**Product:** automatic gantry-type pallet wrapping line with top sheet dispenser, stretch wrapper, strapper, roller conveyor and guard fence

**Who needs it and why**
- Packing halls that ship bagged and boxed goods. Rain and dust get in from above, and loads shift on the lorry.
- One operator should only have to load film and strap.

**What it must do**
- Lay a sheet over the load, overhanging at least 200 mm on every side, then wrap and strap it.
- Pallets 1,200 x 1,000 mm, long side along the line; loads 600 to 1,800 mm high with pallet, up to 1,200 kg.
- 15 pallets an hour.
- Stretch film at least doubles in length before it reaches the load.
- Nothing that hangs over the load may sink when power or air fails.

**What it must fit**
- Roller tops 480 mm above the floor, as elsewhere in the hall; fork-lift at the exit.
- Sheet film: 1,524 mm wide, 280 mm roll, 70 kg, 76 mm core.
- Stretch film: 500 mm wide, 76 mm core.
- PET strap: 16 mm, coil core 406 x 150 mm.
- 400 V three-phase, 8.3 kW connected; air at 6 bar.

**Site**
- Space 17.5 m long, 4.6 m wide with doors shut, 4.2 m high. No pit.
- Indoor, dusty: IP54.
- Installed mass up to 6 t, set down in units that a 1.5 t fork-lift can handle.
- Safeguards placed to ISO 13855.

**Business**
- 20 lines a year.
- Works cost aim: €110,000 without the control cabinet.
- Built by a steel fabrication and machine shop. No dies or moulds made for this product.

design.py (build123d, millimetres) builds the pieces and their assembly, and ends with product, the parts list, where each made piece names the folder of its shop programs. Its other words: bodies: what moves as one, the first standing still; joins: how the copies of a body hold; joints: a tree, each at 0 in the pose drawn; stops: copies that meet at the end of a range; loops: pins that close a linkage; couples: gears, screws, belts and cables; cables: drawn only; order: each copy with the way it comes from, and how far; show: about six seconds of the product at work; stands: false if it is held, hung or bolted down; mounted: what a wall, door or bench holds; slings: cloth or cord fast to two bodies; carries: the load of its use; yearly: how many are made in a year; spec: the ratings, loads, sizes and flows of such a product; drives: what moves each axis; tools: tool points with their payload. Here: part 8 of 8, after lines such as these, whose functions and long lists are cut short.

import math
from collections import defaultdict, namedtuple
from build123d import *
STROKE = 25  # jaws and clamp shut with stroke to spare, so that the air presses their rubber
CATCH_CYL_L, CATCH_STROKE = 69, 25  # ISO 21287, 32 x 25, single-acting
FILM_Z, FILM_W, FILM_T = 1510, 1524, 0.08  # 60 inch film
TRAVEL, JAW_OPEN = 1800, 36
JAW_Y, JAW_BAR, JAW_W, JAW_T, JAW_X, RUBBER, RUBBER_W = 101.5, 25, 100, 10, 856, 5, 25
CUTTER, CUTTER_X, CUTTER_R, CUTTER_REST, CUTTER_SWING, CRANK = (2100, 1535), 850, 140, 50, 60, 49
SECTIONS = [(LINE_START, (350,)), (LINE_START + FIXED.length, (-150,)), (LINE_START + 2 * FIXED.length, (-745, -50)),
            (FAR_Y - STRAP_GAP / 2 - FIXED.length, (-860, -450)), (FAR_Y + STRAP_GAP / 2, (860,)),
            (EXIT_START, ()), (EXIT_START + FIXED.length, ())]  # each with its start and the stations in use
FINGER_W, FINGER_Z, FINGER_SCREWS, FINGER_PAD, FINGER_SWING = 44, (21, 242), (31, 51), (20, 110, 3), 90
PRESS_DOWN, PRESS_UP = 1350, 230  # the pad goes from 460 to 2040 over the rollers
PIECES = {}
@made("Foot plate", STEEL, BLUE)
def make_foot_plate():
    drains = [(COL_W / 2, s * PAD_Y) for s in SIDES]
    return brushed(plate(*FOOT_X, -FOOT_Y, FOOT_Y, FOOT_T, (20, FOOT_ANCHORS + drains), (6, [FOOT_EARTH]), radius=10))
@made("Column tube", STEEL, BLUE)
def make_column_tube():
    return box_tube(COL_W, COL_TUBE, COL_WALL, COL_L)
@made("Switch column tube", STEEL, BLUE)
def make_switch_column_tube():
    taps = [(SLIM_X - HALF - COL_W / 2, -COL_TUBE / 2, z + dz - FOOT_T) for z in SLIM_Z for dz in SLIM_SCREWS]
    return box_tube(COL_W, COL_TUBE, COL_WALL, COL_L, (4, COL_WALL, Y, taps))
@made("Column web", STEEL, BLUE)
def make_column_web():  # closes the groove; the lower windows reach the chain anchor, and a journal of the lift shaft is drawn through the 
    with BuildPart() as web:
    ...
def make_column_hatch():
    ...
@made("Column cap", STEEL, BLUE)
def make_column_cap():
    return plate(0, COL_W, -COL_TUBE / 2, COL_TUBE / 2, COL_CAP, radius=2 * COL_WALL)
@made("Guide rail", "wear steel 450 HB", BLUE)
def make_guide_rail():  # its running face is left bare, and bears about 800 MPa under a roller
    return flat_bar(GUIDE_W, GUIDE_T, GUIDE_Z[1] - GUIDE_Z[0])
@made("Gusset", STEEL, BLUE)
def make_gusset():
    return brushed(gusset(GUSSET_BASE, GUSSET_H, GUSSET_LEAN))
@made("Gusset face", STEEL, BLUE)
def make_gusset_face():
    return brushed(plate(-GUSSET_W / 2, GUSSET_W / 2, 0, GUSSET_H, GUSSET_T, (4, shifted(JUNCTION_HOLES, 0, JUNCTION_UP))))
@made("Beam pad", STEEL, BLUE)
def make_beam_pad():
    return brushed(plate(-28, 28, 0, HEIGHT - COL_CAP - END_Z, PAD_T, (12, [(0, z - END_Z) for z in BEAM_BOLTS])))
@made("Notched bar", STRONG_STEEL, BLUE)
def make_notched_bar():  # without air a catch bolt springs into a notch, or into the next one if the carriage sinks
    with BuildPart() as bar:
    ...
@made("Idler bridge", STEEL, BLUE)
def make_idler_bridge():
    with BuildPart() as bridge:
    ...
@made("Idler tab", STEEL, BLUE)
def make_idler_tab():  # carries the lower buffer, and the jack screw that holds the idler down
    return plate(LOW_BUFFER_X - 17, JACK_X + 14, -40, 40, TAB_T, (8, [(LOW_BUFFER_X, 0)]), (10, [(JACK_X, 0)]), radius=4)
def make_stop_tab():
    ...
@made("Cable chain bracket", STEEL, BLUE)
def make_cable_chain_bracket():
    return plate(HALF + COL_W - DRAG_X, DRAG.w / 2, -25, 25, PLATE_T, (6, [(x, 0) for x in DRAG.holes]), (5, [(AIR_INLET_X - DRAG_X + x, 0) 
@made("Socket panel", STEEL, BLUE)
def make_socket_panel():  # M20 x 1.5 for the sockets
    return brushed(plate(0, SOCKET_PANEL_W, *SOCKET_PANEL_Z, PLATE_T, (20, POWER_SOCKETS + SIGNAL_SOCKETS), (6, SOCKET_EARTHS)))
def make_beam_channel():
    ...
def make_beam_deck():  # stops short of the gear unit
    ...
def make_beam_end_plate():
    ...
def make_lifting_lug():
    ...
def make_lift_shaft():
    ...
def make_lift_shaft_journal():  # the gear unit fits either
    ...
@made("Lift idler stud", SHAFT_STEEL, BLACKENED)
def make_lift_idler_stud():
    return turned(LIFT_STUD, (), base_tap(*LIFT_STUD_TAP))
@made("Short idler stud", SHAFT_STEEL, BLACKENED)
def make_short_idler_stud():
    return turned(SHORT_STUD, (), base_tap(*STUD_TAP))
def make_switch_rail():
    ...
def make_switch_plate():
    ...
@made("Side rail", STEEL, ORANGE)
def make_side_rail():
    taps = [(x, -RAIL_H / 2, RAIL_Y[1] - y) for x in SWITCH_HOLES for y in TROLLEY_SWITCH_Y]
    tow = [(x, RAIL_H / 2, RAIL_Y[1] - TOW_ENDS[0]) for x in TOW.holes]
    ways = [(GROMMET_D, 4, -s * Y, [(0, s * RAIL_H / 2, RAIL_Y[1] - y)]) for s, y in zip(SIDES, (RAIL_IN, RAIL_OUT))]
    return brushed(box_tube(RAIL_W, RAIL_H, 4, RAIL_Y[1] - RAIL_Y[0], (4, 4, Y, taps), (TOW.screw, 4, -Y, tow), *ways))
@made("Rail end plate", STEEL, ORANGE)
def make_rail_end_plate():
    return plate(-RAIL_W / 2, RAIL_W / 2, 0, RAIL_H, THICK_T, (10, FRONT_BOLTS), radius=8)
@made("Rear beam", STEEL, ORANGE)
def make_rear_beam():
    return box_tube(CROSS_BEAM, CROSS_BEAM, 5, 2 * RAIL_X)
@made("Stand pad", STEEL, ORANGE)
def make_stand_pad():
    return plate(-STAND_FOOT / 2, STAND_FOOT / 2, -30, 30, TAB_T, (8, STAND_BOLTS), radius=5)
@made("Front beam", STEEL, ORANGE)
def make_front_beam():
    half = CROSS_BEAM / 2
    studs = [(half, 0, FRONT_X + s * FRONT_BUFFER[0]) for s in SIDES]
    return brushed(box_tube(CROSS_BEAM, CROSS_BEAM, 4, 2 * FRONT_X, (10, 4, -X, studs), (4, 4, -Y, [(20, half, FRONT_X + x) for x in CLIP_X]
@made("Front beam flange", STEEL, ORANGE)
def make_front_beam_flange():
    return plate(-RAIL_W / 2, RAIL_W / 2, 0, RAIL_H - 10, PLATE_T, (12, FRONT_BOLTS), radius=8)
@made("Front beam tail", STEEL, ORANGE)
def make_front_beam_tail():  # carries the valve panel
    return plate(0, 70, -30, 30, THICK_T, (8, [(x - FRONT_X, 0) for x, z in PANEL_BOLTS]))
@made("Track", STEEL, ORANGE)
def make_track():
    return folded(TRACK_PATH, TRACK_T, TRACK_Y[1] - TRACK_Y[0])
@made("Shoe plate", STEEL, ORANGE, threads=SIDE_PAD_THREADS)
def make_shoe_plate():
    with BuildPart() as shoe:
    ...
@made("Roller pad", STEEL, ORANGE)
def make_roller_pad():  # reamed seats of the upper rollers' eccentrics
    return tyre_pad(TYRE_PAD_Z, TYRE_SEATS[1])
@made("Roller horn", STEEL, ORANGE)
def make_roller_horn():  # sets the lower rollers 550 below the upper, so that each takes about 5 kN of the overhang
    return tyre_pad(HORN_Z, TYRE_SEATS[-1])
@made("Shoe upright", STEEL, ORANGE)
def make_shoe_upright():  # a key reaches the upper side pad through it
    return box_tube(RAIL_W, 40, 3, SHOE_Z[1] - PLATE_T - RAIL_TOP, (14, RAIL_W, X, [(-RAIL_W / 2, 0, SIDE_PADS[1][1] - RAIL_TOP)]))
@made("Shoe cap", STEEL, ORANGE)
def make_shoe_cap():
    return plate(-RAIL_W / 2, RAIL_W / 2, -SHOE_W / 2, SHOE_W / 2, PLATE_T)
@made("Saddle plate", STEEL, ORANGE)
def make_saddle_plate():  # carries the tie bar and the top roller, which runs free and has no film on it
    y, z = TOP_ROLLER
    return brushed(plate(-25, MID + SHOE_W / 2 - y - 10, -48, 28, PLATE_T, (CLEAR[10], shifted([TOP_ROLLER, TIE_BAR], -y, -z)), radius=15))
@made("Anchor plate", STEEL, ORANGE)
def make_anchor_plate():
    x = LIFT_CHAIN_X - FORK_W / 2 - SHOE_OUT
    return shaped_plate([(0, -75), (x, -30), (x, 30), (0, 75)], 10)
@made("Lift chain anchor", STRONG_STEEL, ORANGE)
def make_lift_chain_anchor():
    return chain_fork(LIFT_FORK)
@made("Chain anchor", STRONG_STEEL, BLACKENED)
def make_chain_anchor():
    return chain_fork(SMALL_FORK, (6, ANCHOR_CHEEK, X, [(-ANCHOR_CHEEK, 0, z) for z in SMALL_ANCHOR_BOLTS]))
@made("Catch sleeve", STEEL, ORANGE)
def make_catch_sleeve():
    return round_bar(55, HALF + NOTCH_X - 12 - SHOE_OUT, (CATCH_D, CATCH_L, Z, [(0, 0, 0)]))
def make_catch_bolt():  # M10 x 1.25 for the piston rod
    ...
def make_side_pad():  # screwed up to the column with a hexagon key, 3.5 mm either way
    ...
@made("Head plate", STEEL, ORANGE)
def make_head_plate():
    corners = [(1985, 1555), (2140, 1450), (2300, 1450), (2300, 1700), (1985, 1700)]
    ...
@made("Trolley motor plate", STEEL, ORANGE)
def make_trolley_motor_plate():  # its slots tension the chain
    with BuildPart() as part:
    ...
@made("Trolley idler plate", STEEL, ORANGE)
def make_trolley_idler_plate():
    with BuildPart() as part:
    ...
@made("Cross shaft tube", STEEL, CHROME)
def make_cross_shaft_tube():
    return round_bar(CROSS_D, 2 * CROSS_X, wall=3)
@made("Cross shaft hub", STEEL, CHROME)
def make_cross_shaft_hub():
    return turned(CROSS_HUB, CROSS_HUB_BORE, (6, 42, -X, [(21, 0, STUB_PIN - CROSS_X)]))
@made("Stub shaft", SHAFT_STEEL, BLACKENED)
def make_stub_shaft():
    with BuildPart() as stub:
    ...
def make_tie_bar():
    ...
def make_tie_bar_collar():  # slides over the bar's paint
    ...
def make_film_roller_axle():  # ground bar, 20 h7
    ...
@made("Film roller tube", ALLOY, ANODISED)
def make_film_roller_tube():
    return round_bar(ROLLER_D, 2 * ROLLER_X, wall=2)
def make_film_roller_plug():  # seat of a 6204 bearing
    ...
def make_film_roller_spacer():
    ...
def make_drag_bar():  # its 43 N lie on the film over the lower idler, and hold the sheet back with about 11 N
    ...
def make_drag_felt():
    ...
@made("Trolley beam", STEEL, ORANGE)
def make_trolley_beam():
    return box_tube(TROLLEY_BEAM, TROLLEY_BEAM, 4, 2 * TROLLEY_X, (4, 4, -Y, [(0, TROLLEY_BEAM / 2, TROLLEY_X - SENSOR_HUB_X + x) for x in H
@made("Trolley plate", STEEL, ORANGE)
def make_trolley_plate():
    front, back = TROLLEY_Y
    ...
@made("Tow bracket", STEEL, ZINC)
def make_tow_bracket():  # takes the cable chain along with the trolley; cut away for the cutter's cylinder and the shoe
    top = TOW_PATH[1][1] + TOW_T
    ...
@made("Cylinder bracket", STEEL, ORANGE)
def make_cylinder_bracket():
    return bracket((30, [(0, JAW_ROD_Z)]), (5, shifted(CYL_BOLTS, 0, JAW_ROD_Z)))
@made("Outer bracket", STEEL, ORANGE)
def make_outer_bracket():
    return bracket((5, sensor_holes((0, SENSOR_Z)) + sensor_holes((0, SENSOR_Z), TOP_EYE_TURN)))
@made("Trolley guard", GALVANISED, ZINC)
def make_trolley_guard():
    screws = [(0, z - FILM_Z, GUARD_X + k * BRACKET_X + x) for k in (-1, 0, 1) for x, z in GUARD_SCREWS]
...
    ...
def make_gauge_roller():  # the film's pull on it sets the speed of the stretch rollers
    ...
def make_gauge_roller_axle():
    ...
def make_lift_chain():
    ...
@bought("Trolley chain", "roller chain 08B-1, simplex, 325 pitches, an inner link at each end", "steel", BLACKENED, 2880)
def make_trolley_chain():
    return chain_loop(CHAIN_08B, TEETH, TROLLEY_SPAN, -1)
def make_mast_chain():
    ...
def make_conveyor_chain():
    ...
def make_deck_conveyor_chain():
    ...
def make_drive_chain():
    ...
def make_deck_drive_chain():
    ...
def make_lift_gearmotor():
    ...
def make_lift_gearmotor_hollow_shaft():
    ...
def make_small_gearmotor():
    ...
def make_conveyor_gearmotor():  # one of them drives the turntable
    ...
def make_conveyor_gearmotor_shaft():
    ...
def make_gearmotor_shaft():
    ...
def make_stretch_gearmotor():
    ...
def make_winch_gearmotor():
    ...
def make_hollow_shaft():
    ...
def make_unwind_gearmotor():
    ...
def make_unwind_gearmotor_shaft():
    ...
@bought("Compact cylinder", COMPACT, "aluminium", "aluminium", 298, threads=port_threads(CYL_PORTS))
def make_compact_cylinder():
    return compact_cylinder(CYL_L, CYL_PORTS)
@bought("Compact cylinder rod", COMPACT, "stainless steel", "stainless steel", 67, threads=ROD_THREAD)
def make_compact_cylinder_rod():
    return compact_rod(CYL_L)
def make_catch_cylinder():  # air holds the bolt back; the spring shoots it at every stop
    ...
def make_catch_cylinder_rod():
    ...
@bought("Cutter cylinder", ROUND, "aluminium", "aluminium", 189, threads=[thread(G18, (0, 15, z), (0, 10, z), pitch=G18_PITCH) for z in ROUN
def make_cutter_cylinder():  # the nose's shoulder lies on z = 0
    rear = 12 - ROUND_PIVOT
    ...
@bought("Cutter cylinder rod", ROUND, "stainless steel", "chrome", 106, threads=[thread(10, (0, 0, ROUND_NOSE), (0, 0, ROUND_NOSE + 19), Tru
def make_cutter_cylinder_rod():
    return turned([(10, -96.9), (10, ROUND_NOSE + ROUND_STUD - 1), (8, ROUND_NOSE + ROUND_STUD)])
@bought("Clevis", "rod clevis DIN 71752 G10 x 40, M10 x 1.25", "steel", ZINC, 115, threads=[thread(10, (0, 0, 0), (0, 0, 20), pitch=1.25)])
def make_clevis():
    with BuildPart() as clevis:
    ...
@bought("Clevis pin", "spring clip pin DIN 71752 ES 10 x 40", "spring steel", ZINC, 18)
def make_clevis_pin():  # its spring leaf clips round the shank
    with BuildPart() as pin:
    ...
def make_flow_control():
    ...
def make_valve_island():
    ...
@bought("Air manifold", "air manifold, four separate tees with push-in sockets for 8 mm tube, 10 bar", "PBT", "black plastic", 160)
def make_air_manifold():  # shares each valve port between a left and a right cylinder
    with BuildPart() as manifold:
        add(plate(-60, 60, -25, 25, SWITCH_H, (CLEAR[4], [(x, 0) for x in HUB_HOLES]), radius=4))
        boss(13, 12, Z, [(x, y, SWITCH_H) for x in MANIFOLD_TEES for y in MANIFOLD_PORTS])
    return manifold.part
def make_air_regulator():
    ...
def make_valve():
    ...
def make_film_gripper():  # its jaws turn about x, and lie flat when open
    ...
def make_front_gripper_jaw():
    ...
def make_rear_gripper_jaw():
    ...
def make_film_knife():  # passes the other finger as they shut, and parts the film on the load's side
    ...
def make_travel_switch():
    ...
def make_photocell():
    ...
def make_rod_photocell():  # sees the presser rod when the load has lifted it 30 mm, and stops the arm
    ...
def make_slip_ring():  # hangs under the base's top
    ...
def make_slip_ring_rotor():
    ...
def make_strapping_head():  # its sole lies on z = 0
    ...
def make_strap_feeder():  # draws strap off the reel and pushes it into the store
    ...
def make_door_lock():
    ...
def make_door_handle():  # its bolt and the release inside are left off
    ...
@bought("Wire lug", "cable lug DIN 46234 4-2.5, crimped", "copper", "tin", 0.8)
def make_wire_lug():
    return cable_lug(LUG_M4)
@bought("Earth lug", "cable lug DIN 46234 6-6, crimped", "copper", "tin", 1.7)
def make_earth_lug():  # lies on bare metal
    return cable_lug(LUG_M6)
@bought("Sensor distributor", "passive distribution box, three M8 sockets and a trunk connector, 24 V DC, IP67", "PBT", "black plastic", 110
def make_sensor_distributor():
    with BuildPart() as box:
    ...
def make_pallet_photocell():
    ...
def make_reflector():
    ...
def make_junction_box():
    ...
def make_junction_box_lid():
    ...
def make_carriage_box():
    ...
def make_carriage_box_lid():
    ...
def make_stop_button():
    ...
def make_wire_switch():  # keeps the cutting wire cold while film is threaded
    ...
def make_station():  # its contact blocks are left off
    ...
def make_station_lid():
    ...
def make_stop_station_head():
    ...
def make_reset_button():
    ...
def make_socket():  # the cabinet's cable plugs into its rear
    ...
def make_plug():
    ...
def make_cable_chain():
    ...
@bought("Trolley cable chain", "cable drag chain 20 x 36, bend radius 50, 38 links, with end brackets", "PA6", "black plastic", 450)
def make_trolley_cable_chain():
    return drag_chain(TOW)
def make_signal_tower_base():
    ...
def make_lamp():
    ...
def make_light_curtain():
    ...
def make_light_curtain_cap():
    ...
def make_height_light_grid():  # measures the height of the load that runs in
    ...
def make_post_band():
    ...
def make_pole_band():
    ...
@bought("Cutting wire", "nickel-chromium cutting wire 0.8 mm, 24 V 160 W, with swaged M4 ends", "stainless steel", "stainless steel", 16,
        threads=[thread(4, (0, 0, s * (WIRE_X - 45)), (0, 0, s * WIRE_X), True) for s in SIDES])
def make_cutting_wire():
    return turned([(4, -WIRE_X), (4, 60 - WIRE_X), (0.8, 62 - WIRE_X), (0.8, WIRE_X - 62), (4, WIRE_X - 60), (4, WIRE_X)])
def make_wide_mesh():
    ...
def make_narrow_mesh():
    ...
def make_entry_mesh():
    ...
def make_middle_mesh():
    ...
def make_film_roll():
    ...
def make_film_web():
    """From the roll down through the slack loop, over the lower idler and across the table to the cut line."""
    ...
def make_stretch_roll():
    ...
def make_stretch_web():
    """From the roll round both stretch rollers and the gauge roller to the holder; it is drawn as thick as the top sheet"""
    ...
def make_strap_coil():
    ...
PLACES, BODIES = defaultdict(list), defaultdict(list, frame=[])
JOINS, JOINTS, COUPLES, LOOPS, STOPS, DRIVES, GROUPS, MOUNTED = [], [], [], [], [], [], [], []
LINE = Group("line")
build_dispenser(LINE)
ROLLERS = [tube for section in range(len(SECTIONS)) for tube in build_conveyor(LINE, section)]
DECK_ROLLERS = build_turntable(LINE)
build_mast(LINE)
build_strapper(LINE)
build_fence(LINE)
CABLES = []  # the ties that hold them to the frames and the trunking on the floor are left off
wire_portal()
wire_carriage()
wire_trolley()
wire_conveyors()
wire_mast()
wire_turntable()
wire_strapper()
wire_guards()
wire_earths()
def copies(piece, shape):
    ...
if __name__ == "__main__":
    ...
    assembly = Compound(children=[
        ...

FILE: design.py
        *copies("Film roller plug", make_film_roller_plug()),  # Film roller plug
        *copies("Roller bearing inner ring", make_roller_bearing_inner_ring()),  # Roller bearing inner ring
        *copies("Roller bearing outer ring", make_roller_bearing_outer_ring()),  # Roller bearing outer ring
        *copies("Film roller axle", make_film_roller_axle()),  # Film roller axle
        *copies("Film roller spacer", make_film_roller_spacer()),  # Film roller spacer
        *copies("Drag bar", make_drag_bar()),  # Drag bar
        *copies("Drag felt", make_drag_felt()),  # Drag felt
        *copies("Tie bar", make_tie_bar()),  # Tie bar
        *copies("Tie bar collar", make_tie_bar_collar()),  # Tie bar collar
        *copies("Loop sensor", make_photocell()),  # Loop sensor
        *copies("Travel switch", make_travel_switch()),  # Travel switch
        *copies("Catch cylinder", make_catch_cylinder()),  # Catch cylinder
        *copies("Catch cylinder rod", make_catch_cylinder_rod()),  # Catch cylinder rod
        *copies("Quick exhaust valve", make_flow_control()),  # Quick exhaust valve
        *copies("Catch bolt", make_catch_bolt()),  # Catch bolt
        *copies("Side pad", make_side_pad()),  # Side pad
        *copies("Guide roller stud", make_guide_roller_stud()),  # Guide roller stud
        *copies("Guide roller", make_guide_roller()),  # Guide roller
        *copies("Guide roller nut", make_guide_roller_nut()),  # Guide roller nut
        *copies("Stand beam", make_stand_beam()),  # Stand beam
        *copies("Stand post", make_stand_post()),  # Stand post
        *copies("Stand foot", make_stand_foot()),  # Stand foot
        *copies("Cradle plate", make_cradle_plate()),  # Cradle plate
        *copies("Cradle block", make_cradle_block()),  # Cradle block
        *copies("Cradle sleeve", make_cradle_sleeve()),  # Cradle sleeve
        *copies("Unwind gearmotor", make_unwind_gearmotor()),  # Unwind gearmotor
        *copies("Unwind gearmotor shaft", make_unwind_gearmotor_shaft()),  # Unwind gearmotor shaft
        *copies("Floor anchor", make_floor_anchor()),  # Floor anchor
        *copies("Beam deck", make_beam_deck()),  # Beam deck
        *copies("Beam channel", make_beam_channel()),  # Beam channel
        *copies("Beam end plate", make_beam_end_plate()),  # Beam end plate
        *copies("Stop tab", make_stop_tab()),  # Stop tab
        *copies("Lifting lug", make_lifting_lug()),  # Lifting lug
        *copies("Gear unit bush", make_gear_unit_bush()),  # Gear unit bush
        *copies("Lift gearmotor", make_lift_gearmotor()),  # Lift gearmotor
        *copies("Lift gearmotor hollow shaft", make_lift_gearmotor_hollow_shaft()),  # Lift gearmotor hollow shaft
        *copies("Lift shaft", make_lift_shaft()),  # Lift shaft
        *copies("Lift sprocket key", make_lift_sprocket_key()),  # Lift sprocket key
        *copies("Lift shaft journal", make_lift_shaft_journal()),  # Lift shaft journal
        *copies("Gear unit key", make_gear_unit_key()),  # Gear unit key
        *copies("Shaft coupling", make_shaft_coupling()),  # Shaft coupling
        *copies("Lift bearing housing", make_lift_bearing_housing()),  # Lift bearing housing
        *copies("Lift bearing inner ring", make_lift_bearing_inner_ring()),  # Lift bearing inner ring
        *copies("Lift sprocket", make_lift_sprocket()),  # Lift sprocket
        *copies("Lift chain", make_lift_chain()),  # Lift chain
        *copies("Column hatch", make_column_hatch()),  # Column hatch
        *copies("Switch rail", make_switch_rail()),  # Switch rail
        *copies("Switch plate", make_switch_plate()),  # Switch plate
        *copies("Junction box", make_junction_box()),  # Junction box
        *copies("Junction box lid", make_junction_box_lid()),  # Junction box lid
        *copies("Power socket", make_socket()),  # Power socket
        *copies("Power plug", make_plug()),  # Power plug
        *copies("Signal socket", make_socket()),  # Signal socket
        *copies("Signal plug", make_plug()),  # Signal plug
        *copies("Air inlet valve", make_valve()),  # Air inlet valve
        *copies("Valve panel", make_valve_panel()),  # Valve panel
        *copies("Panel grommet", make_panel_grommet()),  # Panel grommet
        *copies("Switch flag", make_switch_flag()),  # Switch flag
        *copies("Valve island", make_valve_island()),  # Valve island
        *copies("Air regulator", make_air_regulator()),  # Air regulator
        *copies("Carriage box", make_carriage_box()),  # Carriage box
        *copies("Stop button", make_stop_button()),  # Stop button
        *copies("Carriage box lid", make_carriage_box_lid()),  # Carriage box lid
        *copies("Wire switch", make_wire_switch()),  # Wire switch
        *copies("Cable chain", make_cable_chain()),  # Cable chain
        *copies("Roll spindle", make_roll_spindle()),  # Roll spindle
        *copies("Core cone", make_core_cone()),  # Core cone
        *copies("Film roll", make_film_roll()),  # Film roll
        *copies("Draw collar", make_draw_collar()),  # Draw collar
        *copies("Spindle gear", make_spindle_gear()),  # Spindle gear
        *copies("Set collar", make_set_collar()),  # Set collar
        *copies("Cradle cap", make_cradle_cap()),  # Cradle cap
        *copies("Unwind pinion", make_unwind_pinion()),  # Unwind pinion
        *copies("Film web", make_film_web()),  # Film web
        *copies("Conveyor tie", make_conveyor_tie()),  # Conveyor tie
        *copies("Take-up plate", make_take_up_plate()),  # Take-up plate
        *copies("Conveyor leg", make_conveyor_leg()),  # Conveyor leg
        *copies("Conveyor frame", make_conveyor_frame()),  # Conveyor frame
        *copies("Conveyor foot", make_conveyor_foot()),  # Conveyor foot
        *copies("Conveyor motor plate", make_conveyor_motor_plate()),  # Conveyor motor plate
        *copies("End guard", make_end_guard()),  # End guard
        *copies("Conveyor gearmotor", make_conveyor_gearmotor()),  # Conveyor gearmotor
        *copies("Conveyor gearmotor shaft", make_conveyor_gearmotor_shaft()),  # Conveyor gearmotor shaft
        *copies("Conveyor sprocket", make_conveyor_sprocket()),  # Conveyor sprocket
        *copies("Conveyor roller axle", make_conveyor_roller_axle()),  # Conveyor roller axle
        *copies("Conveyor roller", make_conveyor_roller()),  # Conveyor roller
        *copies("Conveyor chain", make_conveyor_chain()),  # Conveyor chain
        *copies("Drive chain", make_drive_chain()),  # Drive chain
        *copies("Chain cover", make_chain_cover()),  # Chain cover
        *copies("Wear strip", make_wear_strip()),  # Wear strip
        *copies("Axle cover", make_axle_cover()),  # Axle cover
        *copies("Lock nut", make_lock_nut()),  # Lock nut
        *copies("Drive guard", make_drive_guard()),  # Drive guard
        *copies("Stalk flange", make_stalk_flange()),  # Stalk flange
        *copies("Muting stalk", make_muting_stalk()),  # Muting stalk
        *copies("Pallet photocell", make_pallet_photocell()),  # Pallet photocell
        *copies("Stalk plug", make_stalk_plug()),  # Stalk plug
        *copies("Reflector", make_reflector()),  # Reflector
        *copies("Sensor stalk", make_sensor_stalk()),  # Sensor stalk
        *copies("Small floor anchor", make_small_floor_anchor()),  # Small floor anchor

        *copies("Narrow pallet guide", make_narrow_pallet_guide()),  # Narrow pallet guide
        *copies("Guide lining", make_guide_lining()),  # Guide lining
        *copies("Guide pad", make_guide_pad()),  # Guide pad
        *copies("Wide pallet guide", make_wide_pallet_guide()),  # Wide pallet guide
        *copies("Wide guide cap", make_wide_guide_cap()),  # Wide guide cap
        *copies("Base top", make_base_top()),  # Base top
        *copies("Base side", make_base_side()),  # Base side
        *copies("Base rib", make_base_rib()),  # Base rib
        *copies("Mast hatch", make_mast_hatch()),  # Mast hatch
        *copies("Slewing ring", make_slewing_ring()),  # Slewing ring
        *copies("Slewing ring gear", make_slewing_ring_gear()),  # Slewing ring gear
        *copies("Turntable pinion", make_turntable_pinion()),  # Turntable pinion
        *copies("Slip ring", make_slip_ring()),  # Slip ring
        *copies("Slip ring rotor", make_slip_ring_rotor()),  # Slip ring rotor
        *copies("Deck hub", make_deck_hub()),  # Deck hub
        *copies("Deck spar", make_deck_spar()),  # Deck spar
        *copies("Deck tie", make_deck_tie()),  # Deck tie
        *copies("Nose cheek", make_nose_cheek()),  # Nose cheek
        *copies("Deck motor plate", make_deck_motor_plate()),  # Deck motor plate
        *copies("Deck take-up plate", make_deck_take_up_plate()),  # Deck take-up plate
        *copies("Deck conveyor frame", make_deck_conveyor_frame()),  # Deck conveyor frame
        *copies("Deck conveyor chain", make_deck_conveyor_chain()),  # Deck conveyor chain
        *copies("Deck drive chain", make_deck_drive_chain()),  # Deck drive chain
        *copies("Nose roller axle", make_nose_roller_axle()),  # Nose roller axle
        *copies("Nose roller", make_nose_roller()),  # Nose roller
        *copies("Holder plate", make_holder_plate()),  # Holder plate
        *copies("Film gripper", make_film_gripper()),  # Film gripper
        *copies("Front gripper jaw", make_front_gripper_jaw()),  # Front gripper jaw
        *copies("Rear gripper jaw", make_rear_gripper_jaw()),  # Rear gripper jaw
        *copies("Holder finger", make_holder_finger()),  # Holder finger
        *copies("Finger pad", make_finger_pad()),  # Finger pad
        *copies("Film knife", make_film_knife()),  # Film knife
        *copies("Deck chain cover", make_deck_chain_cover()),  # Deck chain cover
        *copies("Deck axle cover", make_deck_axle_cover()),  # Deck axle cover
        *copies("Mast face", make_mast_face()),  # Mast face
        *copies("Mast track", make_mast_track()),  # Mast track
        *copies("Slide back", make_slide_back()),  # Slide back
        *copies("Slide cheek", make_slide_cheek()),  # Slide cheek
        *copies("Mast side", make_mast_side()),  # Mast side
        *copies("Mast back", make_mast_back()),  # Mast back
        *copies("Mast flank", make_mast_flank()),  # Mast flank
        *copies("Mast cap", make_mast_cap()),  # Mast cap
        *copies("Mast foot", make_mast_foot()),  # Mast foot
        *copies("Mast gearmotor", make_small_gearmotor()),  # Mast gearmotor
        *copies("Mast gearmotor shaft", make_gearmotor_shaft()),  # Mast gearmotor shaft
        *copies("Film spine", make_film_spine()),  # Film spine
        *copies("Film carriage floor", make_film_carriage_floor()),  # Film carriage floor
        *copies("Film carriage roof", make_film_carriage_roof()),  # Film carriage roof
        *copies("Film carriage apron", make_film_carriage_apron()),  # Film carriage apron
        *copies("Stretch roller tube", make_stretch_roller_tube()),  # Stretch roller tube
        *copies("Roller sleeve", make_roller_sleeve()),  # Roller sleeve
        *copies("Fast shaft", make_fast_shaft()),  # Fast shaft
        *copies("Fast gear", make_fast_gear()),  # Fast gear
        *copies("Slow shaft", make_slow_shaft()),  # Slow shaft
        *copies("Slow gear", make_slow_gear()),  # Slow gear
        *copies("Gauge roller axle", make_gauge_roller_axle()),  # Gauge roller axle
        *copies("Gauge roller", make_gauge_roller()),  # Gauge roller
        *copies("Gear hood", make_gear_hood()),  # Gear hood
        *copies("Stretch gearmotor", make_stretch_gearmotor()),  # Stretch gearmotor
        *copies("Stretch gearmotor hollow shaft", make_hollow_shaft()),  # Stretch gearmotor hollow shaft
        *copies("Eye bar", make_eye_bar()),  # Eye bar
        *copies("Star knob", make_star_knob()),  # Star knob
        *copies("Roll post", make_roll_post()),  # Roll post
        *copies("Stretch roll", make_stretch_roll()),  # Stretch roll
        *copies("Core plug", make_core_plug()),  # Core plug
        *copies("Slide flag", make_slide_flag()),  # Slide flag
        *copies("Mast chain", make_mast_chain()),  # Mast chain
        *copies("Mast stop", make_mast_stop()),  # Mast stop
        *copies("Presser arm", make_presser_arm()),  # Presser arm
        *copies("Arm rib", make_arm_rib()),  # Arm rib
        *copies("Arm nose", make_arm_nose()),  # Arm nose
        *copies("Nose cap", make_nose_cap()),  # Nose cap
        *copies("Sensor post", make_sensor_post()),  # Sensor post
        *copies("Rod bush", make_rod_bush()),  # Rod bush
        *copies("Platen", make_platen()),  # Platen
        *copies("Platen hub", make_platen_hub()),  # Platen hub
        *copies("Presser rod", make_presser_rod()),  # Presser rod
        *copies("Platen pad", make_platen_pad()),  # Platen pad
        *copies("Rod photocell", make_rod_photocell()),  # Rod photocell
        *copies("Stretch web", make_stretch_web()),  # Stretch web
        *copies("Far portal beam", make_far_portal_beam()),  # Far portal beam
        *copies("Hanger lug", make_hanger_lug()),  # Hanger lug
        *copies("Far portal leg", make_far_portal_leg()),  # Far portal leg
        *copies("Far portal cap", make_far_portal_cap()),  # Far portal cap
        *copies("Far portal foot", make_far_portal_foot()),  # Far portal foot
        *copies("Far gusset", make_far_gusset()),  # Far gusset
        *copies("Far gusset face", make_far_gusset_face()),  # Far gusset face
        *copies("Side chute", make_side_chute()),  # Side chute
        *copies("Bottom chute", make_bottom_chute()),  # Bottom chute
        *copies("Reel arm", make_reel_arm()),  # Reel arm
        *copies("Reel post", make_reel_post()),  # Reel post
        *copies("Reel axle", make_reel_axle()),  # Reel axle
        *copies("Dispenser board", make_dispenser_board()),  # Dispenser board
        *copies("Store floor", make_store_floor()),  # Store floor
        *copies("Corner cheek", make_corner_cheek()),  # Corner cheek
        *copies("Strap corner", make_strap_corner()),  # Strap corner
        *copies("Winding tube", make_winding_tube()),  # Winding tube
        *copies("Hanger", make_hanger()),  # Hanger
        *copies("Winch shaft", make_winch_shaft()),  # Winch shaft
        *copies("Rivet nut", make_rivet_nut()),  # Rivet nut
        *copies("Winch bracket", make_winch_bracket()),  # Winch bracket
        *copies("Winch gearmotor", make_winch_gearmotor()),  # Winch gearmotor
        *copies("Winch gearmotor hollow shaft", make_hollow_shaft()),  # Winch gearmotor hollow shaft
        *copies("Strapping head", make_strapping_head()),  # Strapping head
        *copies("Press beam", make_press_beam()),  # Press beam
        *copies("Press beam flange", make_press_beam_flange()),  # Press beam flange
        *copies("Top chute", make_top_chute()),  # Top chute
        *copies("Chute brush", make_chute_brush()),  # Chute brush
        *copies("Strap feeder", make_strap_feeder()),  # Strap feeder
        *copies("Feeder cover", make_feeder_cover()),  # Feeder cover
        *copies("Strap store", make_strap_store()),  # Strap store
        *copies("Reel spacer", make_reel_spacer()),  # Reel spacer
        *copies("Reel dish", make_reel_dish()),  # Reel dish
        *copies("Reel hub", make_reel_hub()),  # Reel hub
        *copies("Strap coil", make_strap_coil()),  # Strap coil
        *copies("Post foot", make_post_foot()),  # Post foot
        *copies("Angle post", make_angle_post()),  # Angle post
        *copies("Post cleat", make_post_cleat()),  # Post cleat
        *copies("Post plug", make_post_plug()),  # Post plug
        *copies("Stop station", make_station()),  # Stop station
        *copies("Stop station lid", make_station_lid()),  # Stop station lid
        *copies("Stop station head", make_stop_station_head()),  # Stop station head
        *copies("Reset button", make_reset_button()),  # Reset button
        *copies("Fence post", make_fence_post()),  # Fence post
        *copies("Panel stile", make_panel_stile()),  # Panel stile
        *copies("Entry panel rail", make_entry_panel_rail()),  # Entry panel rail
        *copies("Entry mesh", make_entry_mesh()),  # Entry mesh
        *copies("Panel sleeve", make_panel_sleeve()),  # Panel sleeve
        *copies("Narrow panel rail", make_narrow_panel_rail()),  # Narrow panel rail
        *copies("Narrow mesh", make_narrow_mesh()),  # Narrow mesh
        *copies("Wide panel rail", make_wide_panel_rail()),  # Wide panel rail
        *copies("Panel mullion", make_panel_mullion()),  # Panel mullion
        *copies("Wide mesh", make_wide_mesh()),  # Wide mesh
        *copies("Stop post", make_stop_post()),  # Stop post
        *copies("Corner post", make_corner_post()),  # Corner post
        *copies("Corner post cap", make_corner_post_cap()),  # Corner post cap
        *copies("Signal tower base", make_signal_tower_base()),  # Signal tower base
        *copies("Green lamp", make_lamp()),  # Green lamp
        *copies("Red lamp", make_lamp()),  # Red lamp
        *copies("Middle panel rail", make_middle_panel_rail()),  # Middle panel rail
        *copies("Middle mesh", make_middle_mesh()),  # Middle mesh
        *copies("Hinge pin", make_hinge_pin()),  # Hinge pin
        *copies("Hinge socket", make_hinge_socket()),  # Hinge socket
        *copies("Lock plate", make_lock_plate()),  # Lock plate
        *copies("Door handle", make_door_handle()),  # Door handle
        *copies("Door lock", make_door_lock()),  # Door lock
        *copies("Entry infill", make_entry_infill()),  # Entry infill
        *copies("Exit guard", make_exit_guard()),  # Exit guard
        *copies("Pole foot", make_pole_foot()),  # Pole foot
        *copies("Curtain post", make_curtain_post()),  # Curtain post
        *copies("Curtain strap", make_curtain_strap()),  # Curtain strap
        *copies("Sensor pole", make_sensor_pole()),  # Sensor pole
        *copies("Pole plug", make_pole_plug()),  # Pole plug
        *copies("Post band", make_post_band()),  # Post band
        *copies("Curtain post plug", make_curtain_post_plug()),  # Curtain post plug
        *copies("Light curtain", make_light_curtain()),  # Light curtain
        *copies("Light curtain cap", make_light_curtain_cap()),  # Light curtain cap
        *copies("Pole band", make_pole_band()),  # Pole band
        *copies("Height light grid", make_height_light_grid()),  # Height light grid
        *copies("Button screw M4x6", make_button_screw(4, 6)),  # Button screw M4x6
        *copies("Button screw M4x10", make_button_screw(4, 10)),  # Button screw M4x10
        *copies("Button screw M4x30", make_button_screw(4, 30)),  # Button screw M4x30
        *copies("Button screw M5x10", make_button_screw(5, 10)),  # Button screw M5x10
        *copies("Button screw M6x8", make_button_screw(6, 8)),  # Button screw M6x8
        *copies("Button screw M6x16", make_button_screw(6, 16)),  # Button screw M6x16
        *copies("Button screw M6x20", make_button_screw(6, 20)),  # Button screw M6x20
        *copies("Button screw M6x35", make_button_screw(6, 35)),  # Button screw M6x35
        *copies("Button screw M6x40", make_button_screw(6, 40)),  # Button screw M6x40
        *copies("Cap screw M4x40", make_cap_screw(4, 40)),  # Cap screw M4x40
        *copies("Cap screw M5x30", make_cap_screw(5, 30)),  # Cap screw M5x30
        *copies("Cap screw M5x80", make_cap_screw(5, 80)),  # Cap screw M5x80
        *copies("Cap screw M6x12", make_cap_screw(6, 12)),  # Cap screw M6x12
        *copies("Cap screw M6x60", make_cap_screw(6, 60)),  # Cap screw M6x60
        *copies("Cap screw M8x16", make_cap_screw(8, 16)),  # Cap screw M8x16
        *copies("Cap screw M8x22", make_cap_screw(8, 22)),  # Cap screw M8x22
        *copies("Cap screw M8x50", make_cap_screw(8, 50)),  # Cap screw M8x50
        *copies("Cap screw M10x35", make_cap_screw(10, 35)),  # Cap screw M10x35
        *copies("Hex bolt M10x25", make_hex_bolt(10, 25)),  # Hex bolt M10x25
        *copies("Hex bolt M10x80", make_hex_bolt(10, 80)),  # Hex bolt M10x80
        *copies("Hex bolt M12x30", make_hex_bolt(12, 30)),  # Hex bolt M12x30
        *copies("Hex bolt M14x30", make_hex_bolt(14, 30)),  # Hex bolt M14x30
        *copies("Hex bolt M16x35", make_hex_bolt(16, 35)),  # Hex bolt M16x35
        *copies("Set screw M6x6", make_set_screw(6, 6)),  # Set screw M6x6
        *copies("Set screw M6x10", make_set_screw(6, 10)),  # Set screw M6x10
        *copies("Set screw M8x8", make_set_screw(8, 8)),  # Set screw M8x8
        *copies("Set screw M8x25", make_set_screw(8, 25)),  # Set screw M8x25
        *copies("Washer M4", make_washer(4)),  # Washer M4
        *copies("Washer M6", make_washer(6)),  # Washer M6
        *copies("Washer M8", make_washer(8)),  # Washer M8
        *copies("Washer M10", make_washer(10)),  # Washer M10
        *copies("Washer M12", make_washer(12)),  # Washer M12
        *copies("Washer M16", make_washer(16)),  # Washer M16
    ])

CONVEYORS = [f"conveyor {n + 1}" for n in range(len(SECTIONS))] + ["deck conveyor"]

product = {
    "name": "Pallet wrapping line: top sheet dispenser, turntable stretch wrapper with load presser, strapper, roller conveyor and guard fence",
    "yearly": 20,

    "pieces": PIECES,
    "bodies": BODIES,
    "joins": JOINS,  # all welds are MIG; screws and piston rods in tapped holes get medium thread lock, which no join says
    "joints": JOINTS,
    "stops": STOPS,
    "loops": LOOPS,
    "couples": COUPLES,
    "drives": DRIVES,
    "tools": [{"on": "Jaw-2", "at": [0, JAW_Y + JAW_W - JAW_BAR, FILM_Z - RUBBER], "payload_kg": 2}],  # the sheet and its drag
    "slings": [["Cable chain-1", "frame", "carriage"], ["Trolley cable chain-1", "carriage", "trolley"]],
    # The control cabinet stands apart and is left out. Its cables plug into two socket panels, each with a row of power sockets, coded
    # differently, a row of signal sockets and an earth stud. Behind the right column: conveyors 1 to 6, wire, unwind, trolley and lift.
    # Behind the strapper's left leg: conveyor 7, deck conveyor, turntable, film lift, pre-stretch, presser, winch and strapping head.
    # Rails, each with its breaker: 400 V 3~ 32 A from the isolator; 24 V DC 20 A and 48 V DC 15 A from the cabinet's supplies; 24 V AC 8 A from the wire transformer.
    # The 24 V DC rail goes out through 2 A electronic breakers, one for each signal socket, so that no core of 0.25 mm2 carries more.
    # Each of the 16 motors has a 6 A breaker, an inverter with safe torque off, a brake relay and an encoder input, and one black hybrid cable of 10 mm
    # (3 x 0.75 mm2 and earth, brake, encoder): lift 2 A (4 A peak); seven conveyors, turntable and winch 1.6 A (3.2); trolley, deck conveyor,
    # presser, film lift and pre-stretch 1.1 A (2.2); unwind 0.4 A (0.8). The deck conveyor's ends on each side of the slip ring.
    # Cutting wire, 6.7 A: a contactor with a timer, whose coil also needs the wire switch; two black leads of 2.5 mm2.
    # Strapping head, 48 V 10.5 A: a contactor, and a black hybrid cable (2 x 1.5 mm2 and earth, start, ready and load contact).
    # PLC inputs, grey cables of 5 mm: ten travel switches (lift, trolley, turntable, presser, film lift, press beam), the height grid, two load top
    # and seven pallet photocells, the presser rod's photocell, the loop sensor and the gauge roller (0-10 V, they set the speeds of unwind and pre-stretch), the feeder's stall switch,
    # and the reed switches of jaws, clamp, cutter, both catches and the film clamp (through the slip ring). Those on the trolley and the
    # clamp bridge go through a distributor each. The carriage box and three junction boxes hold only 24 V, and each has a grey 25-core cable of 9 mm.
    # PLC outputs, 0.13 A each: four island coils, jaw valve, holder valve (through the slip ring), two dump valves, two lamps; door lock 0.25 A; strap feeder 1.7 A by a relay.
    # Safety relay, two channels: four fixed emergency stops outside the fence, the two on the carriage box, the door lock and the two light curtains. It cuts the
    # inverters, brake relays, both contactors, the feeder and the dump valves, so that both catches spring out. After a stop or a power cut it stays off until the
    # reset button at the entry, outside the fence, is pressed,
    # Air, 6 bar, at the portal and at the mast: inlet valve, regulator, valves, manifold or rotary joint, cylinders. The 8 mm hoses stand among the cables,
    # without their bores, and so do the winch's ropes, the strap and its hose
    "cables": CABLES,
    "order": GROUPS + LINE.steps,
    "show": [
        {"move": {"lift": 900, **dict.fromkeys(CONVEYORS, 720)}, "seconds": 0.8},  # a pallet runs in
        {"move": {"lift": -200, "trolley": TRAVEL, "jaws": JAW_OPEN}, "seconds": 0.9},  # down to the load, jaws to the film
        {"move": {"jaws": 0}, "seconds": 0.2},
        {"move": {"clamp": STROKE}, "seconds": 0.2},
        {"move": {"trolley": 100, "unwind": -700, "upper idler": -3900, "lower idler": 3900, "presser": PRESS_UP}, "seconds": 0.9},  # the sheet is drawn
        {"move": {"clamp": 0}, "seconds": 0.2},
        {"move": {"cutter": CUTTER_SWING}, "seconds": 0.2},
        {"move": {"cutter": 0, "trolley": 0, "jaws": JAW_OPEN}, "seconds": 0.3},  # and let go
        {"move": {"lift": 0, "jaws": 0, "presser": -700, **dict.fromkeys(CONVEYORS, 1440)}, "seconds": 0.7},  # on to the turntable, under the presser
        {"move": {"turntable": -360, "platen.turn": -360, "film lift": 1100, "film clamp": FINGER_SWING, "pre-stretch": -3600, "stretch roll": 550}, "seconds": 1.2},  # the load is wrapped
        {"move": {"turntable": -720, "platen.turn": -720, "film lift": 0, "pre-stretch": -7200, "stretch roll": 1100}, "seconds": 1.2},
        {"move": {"film clamp": 0, "presser": 0, **dict.fromkeys(CONVEYORS, 2160)}, "seconds": 0.4},  # the film is gripped and cut
        {"move": {"press beam": -700, "reel": -360}, "seconds": 0.6},  # the head comes down and straps the load
        {"move": {"press beam": 0, "catch": CATCH_STROKE, "left catch": CATCH_STROKE}, "seconds": 0.5},  # the carriage is locked
    ],
    "carries": [{"on": ROLLERS[38:50], "newtons": 11800}, {"on": DECK_ROLLERS, "newtons": 11800}],  # pallets of 1200 kg under the carriage and on the turntable
    "stands": False,
    "mounted": MOUNTED,  # the feet lie on the hall floor, and the anchors go into it
    "spec": {
        "grams": 4900000,
        "volts": 400, "watts": 8300, "ip": 54,
    },
}
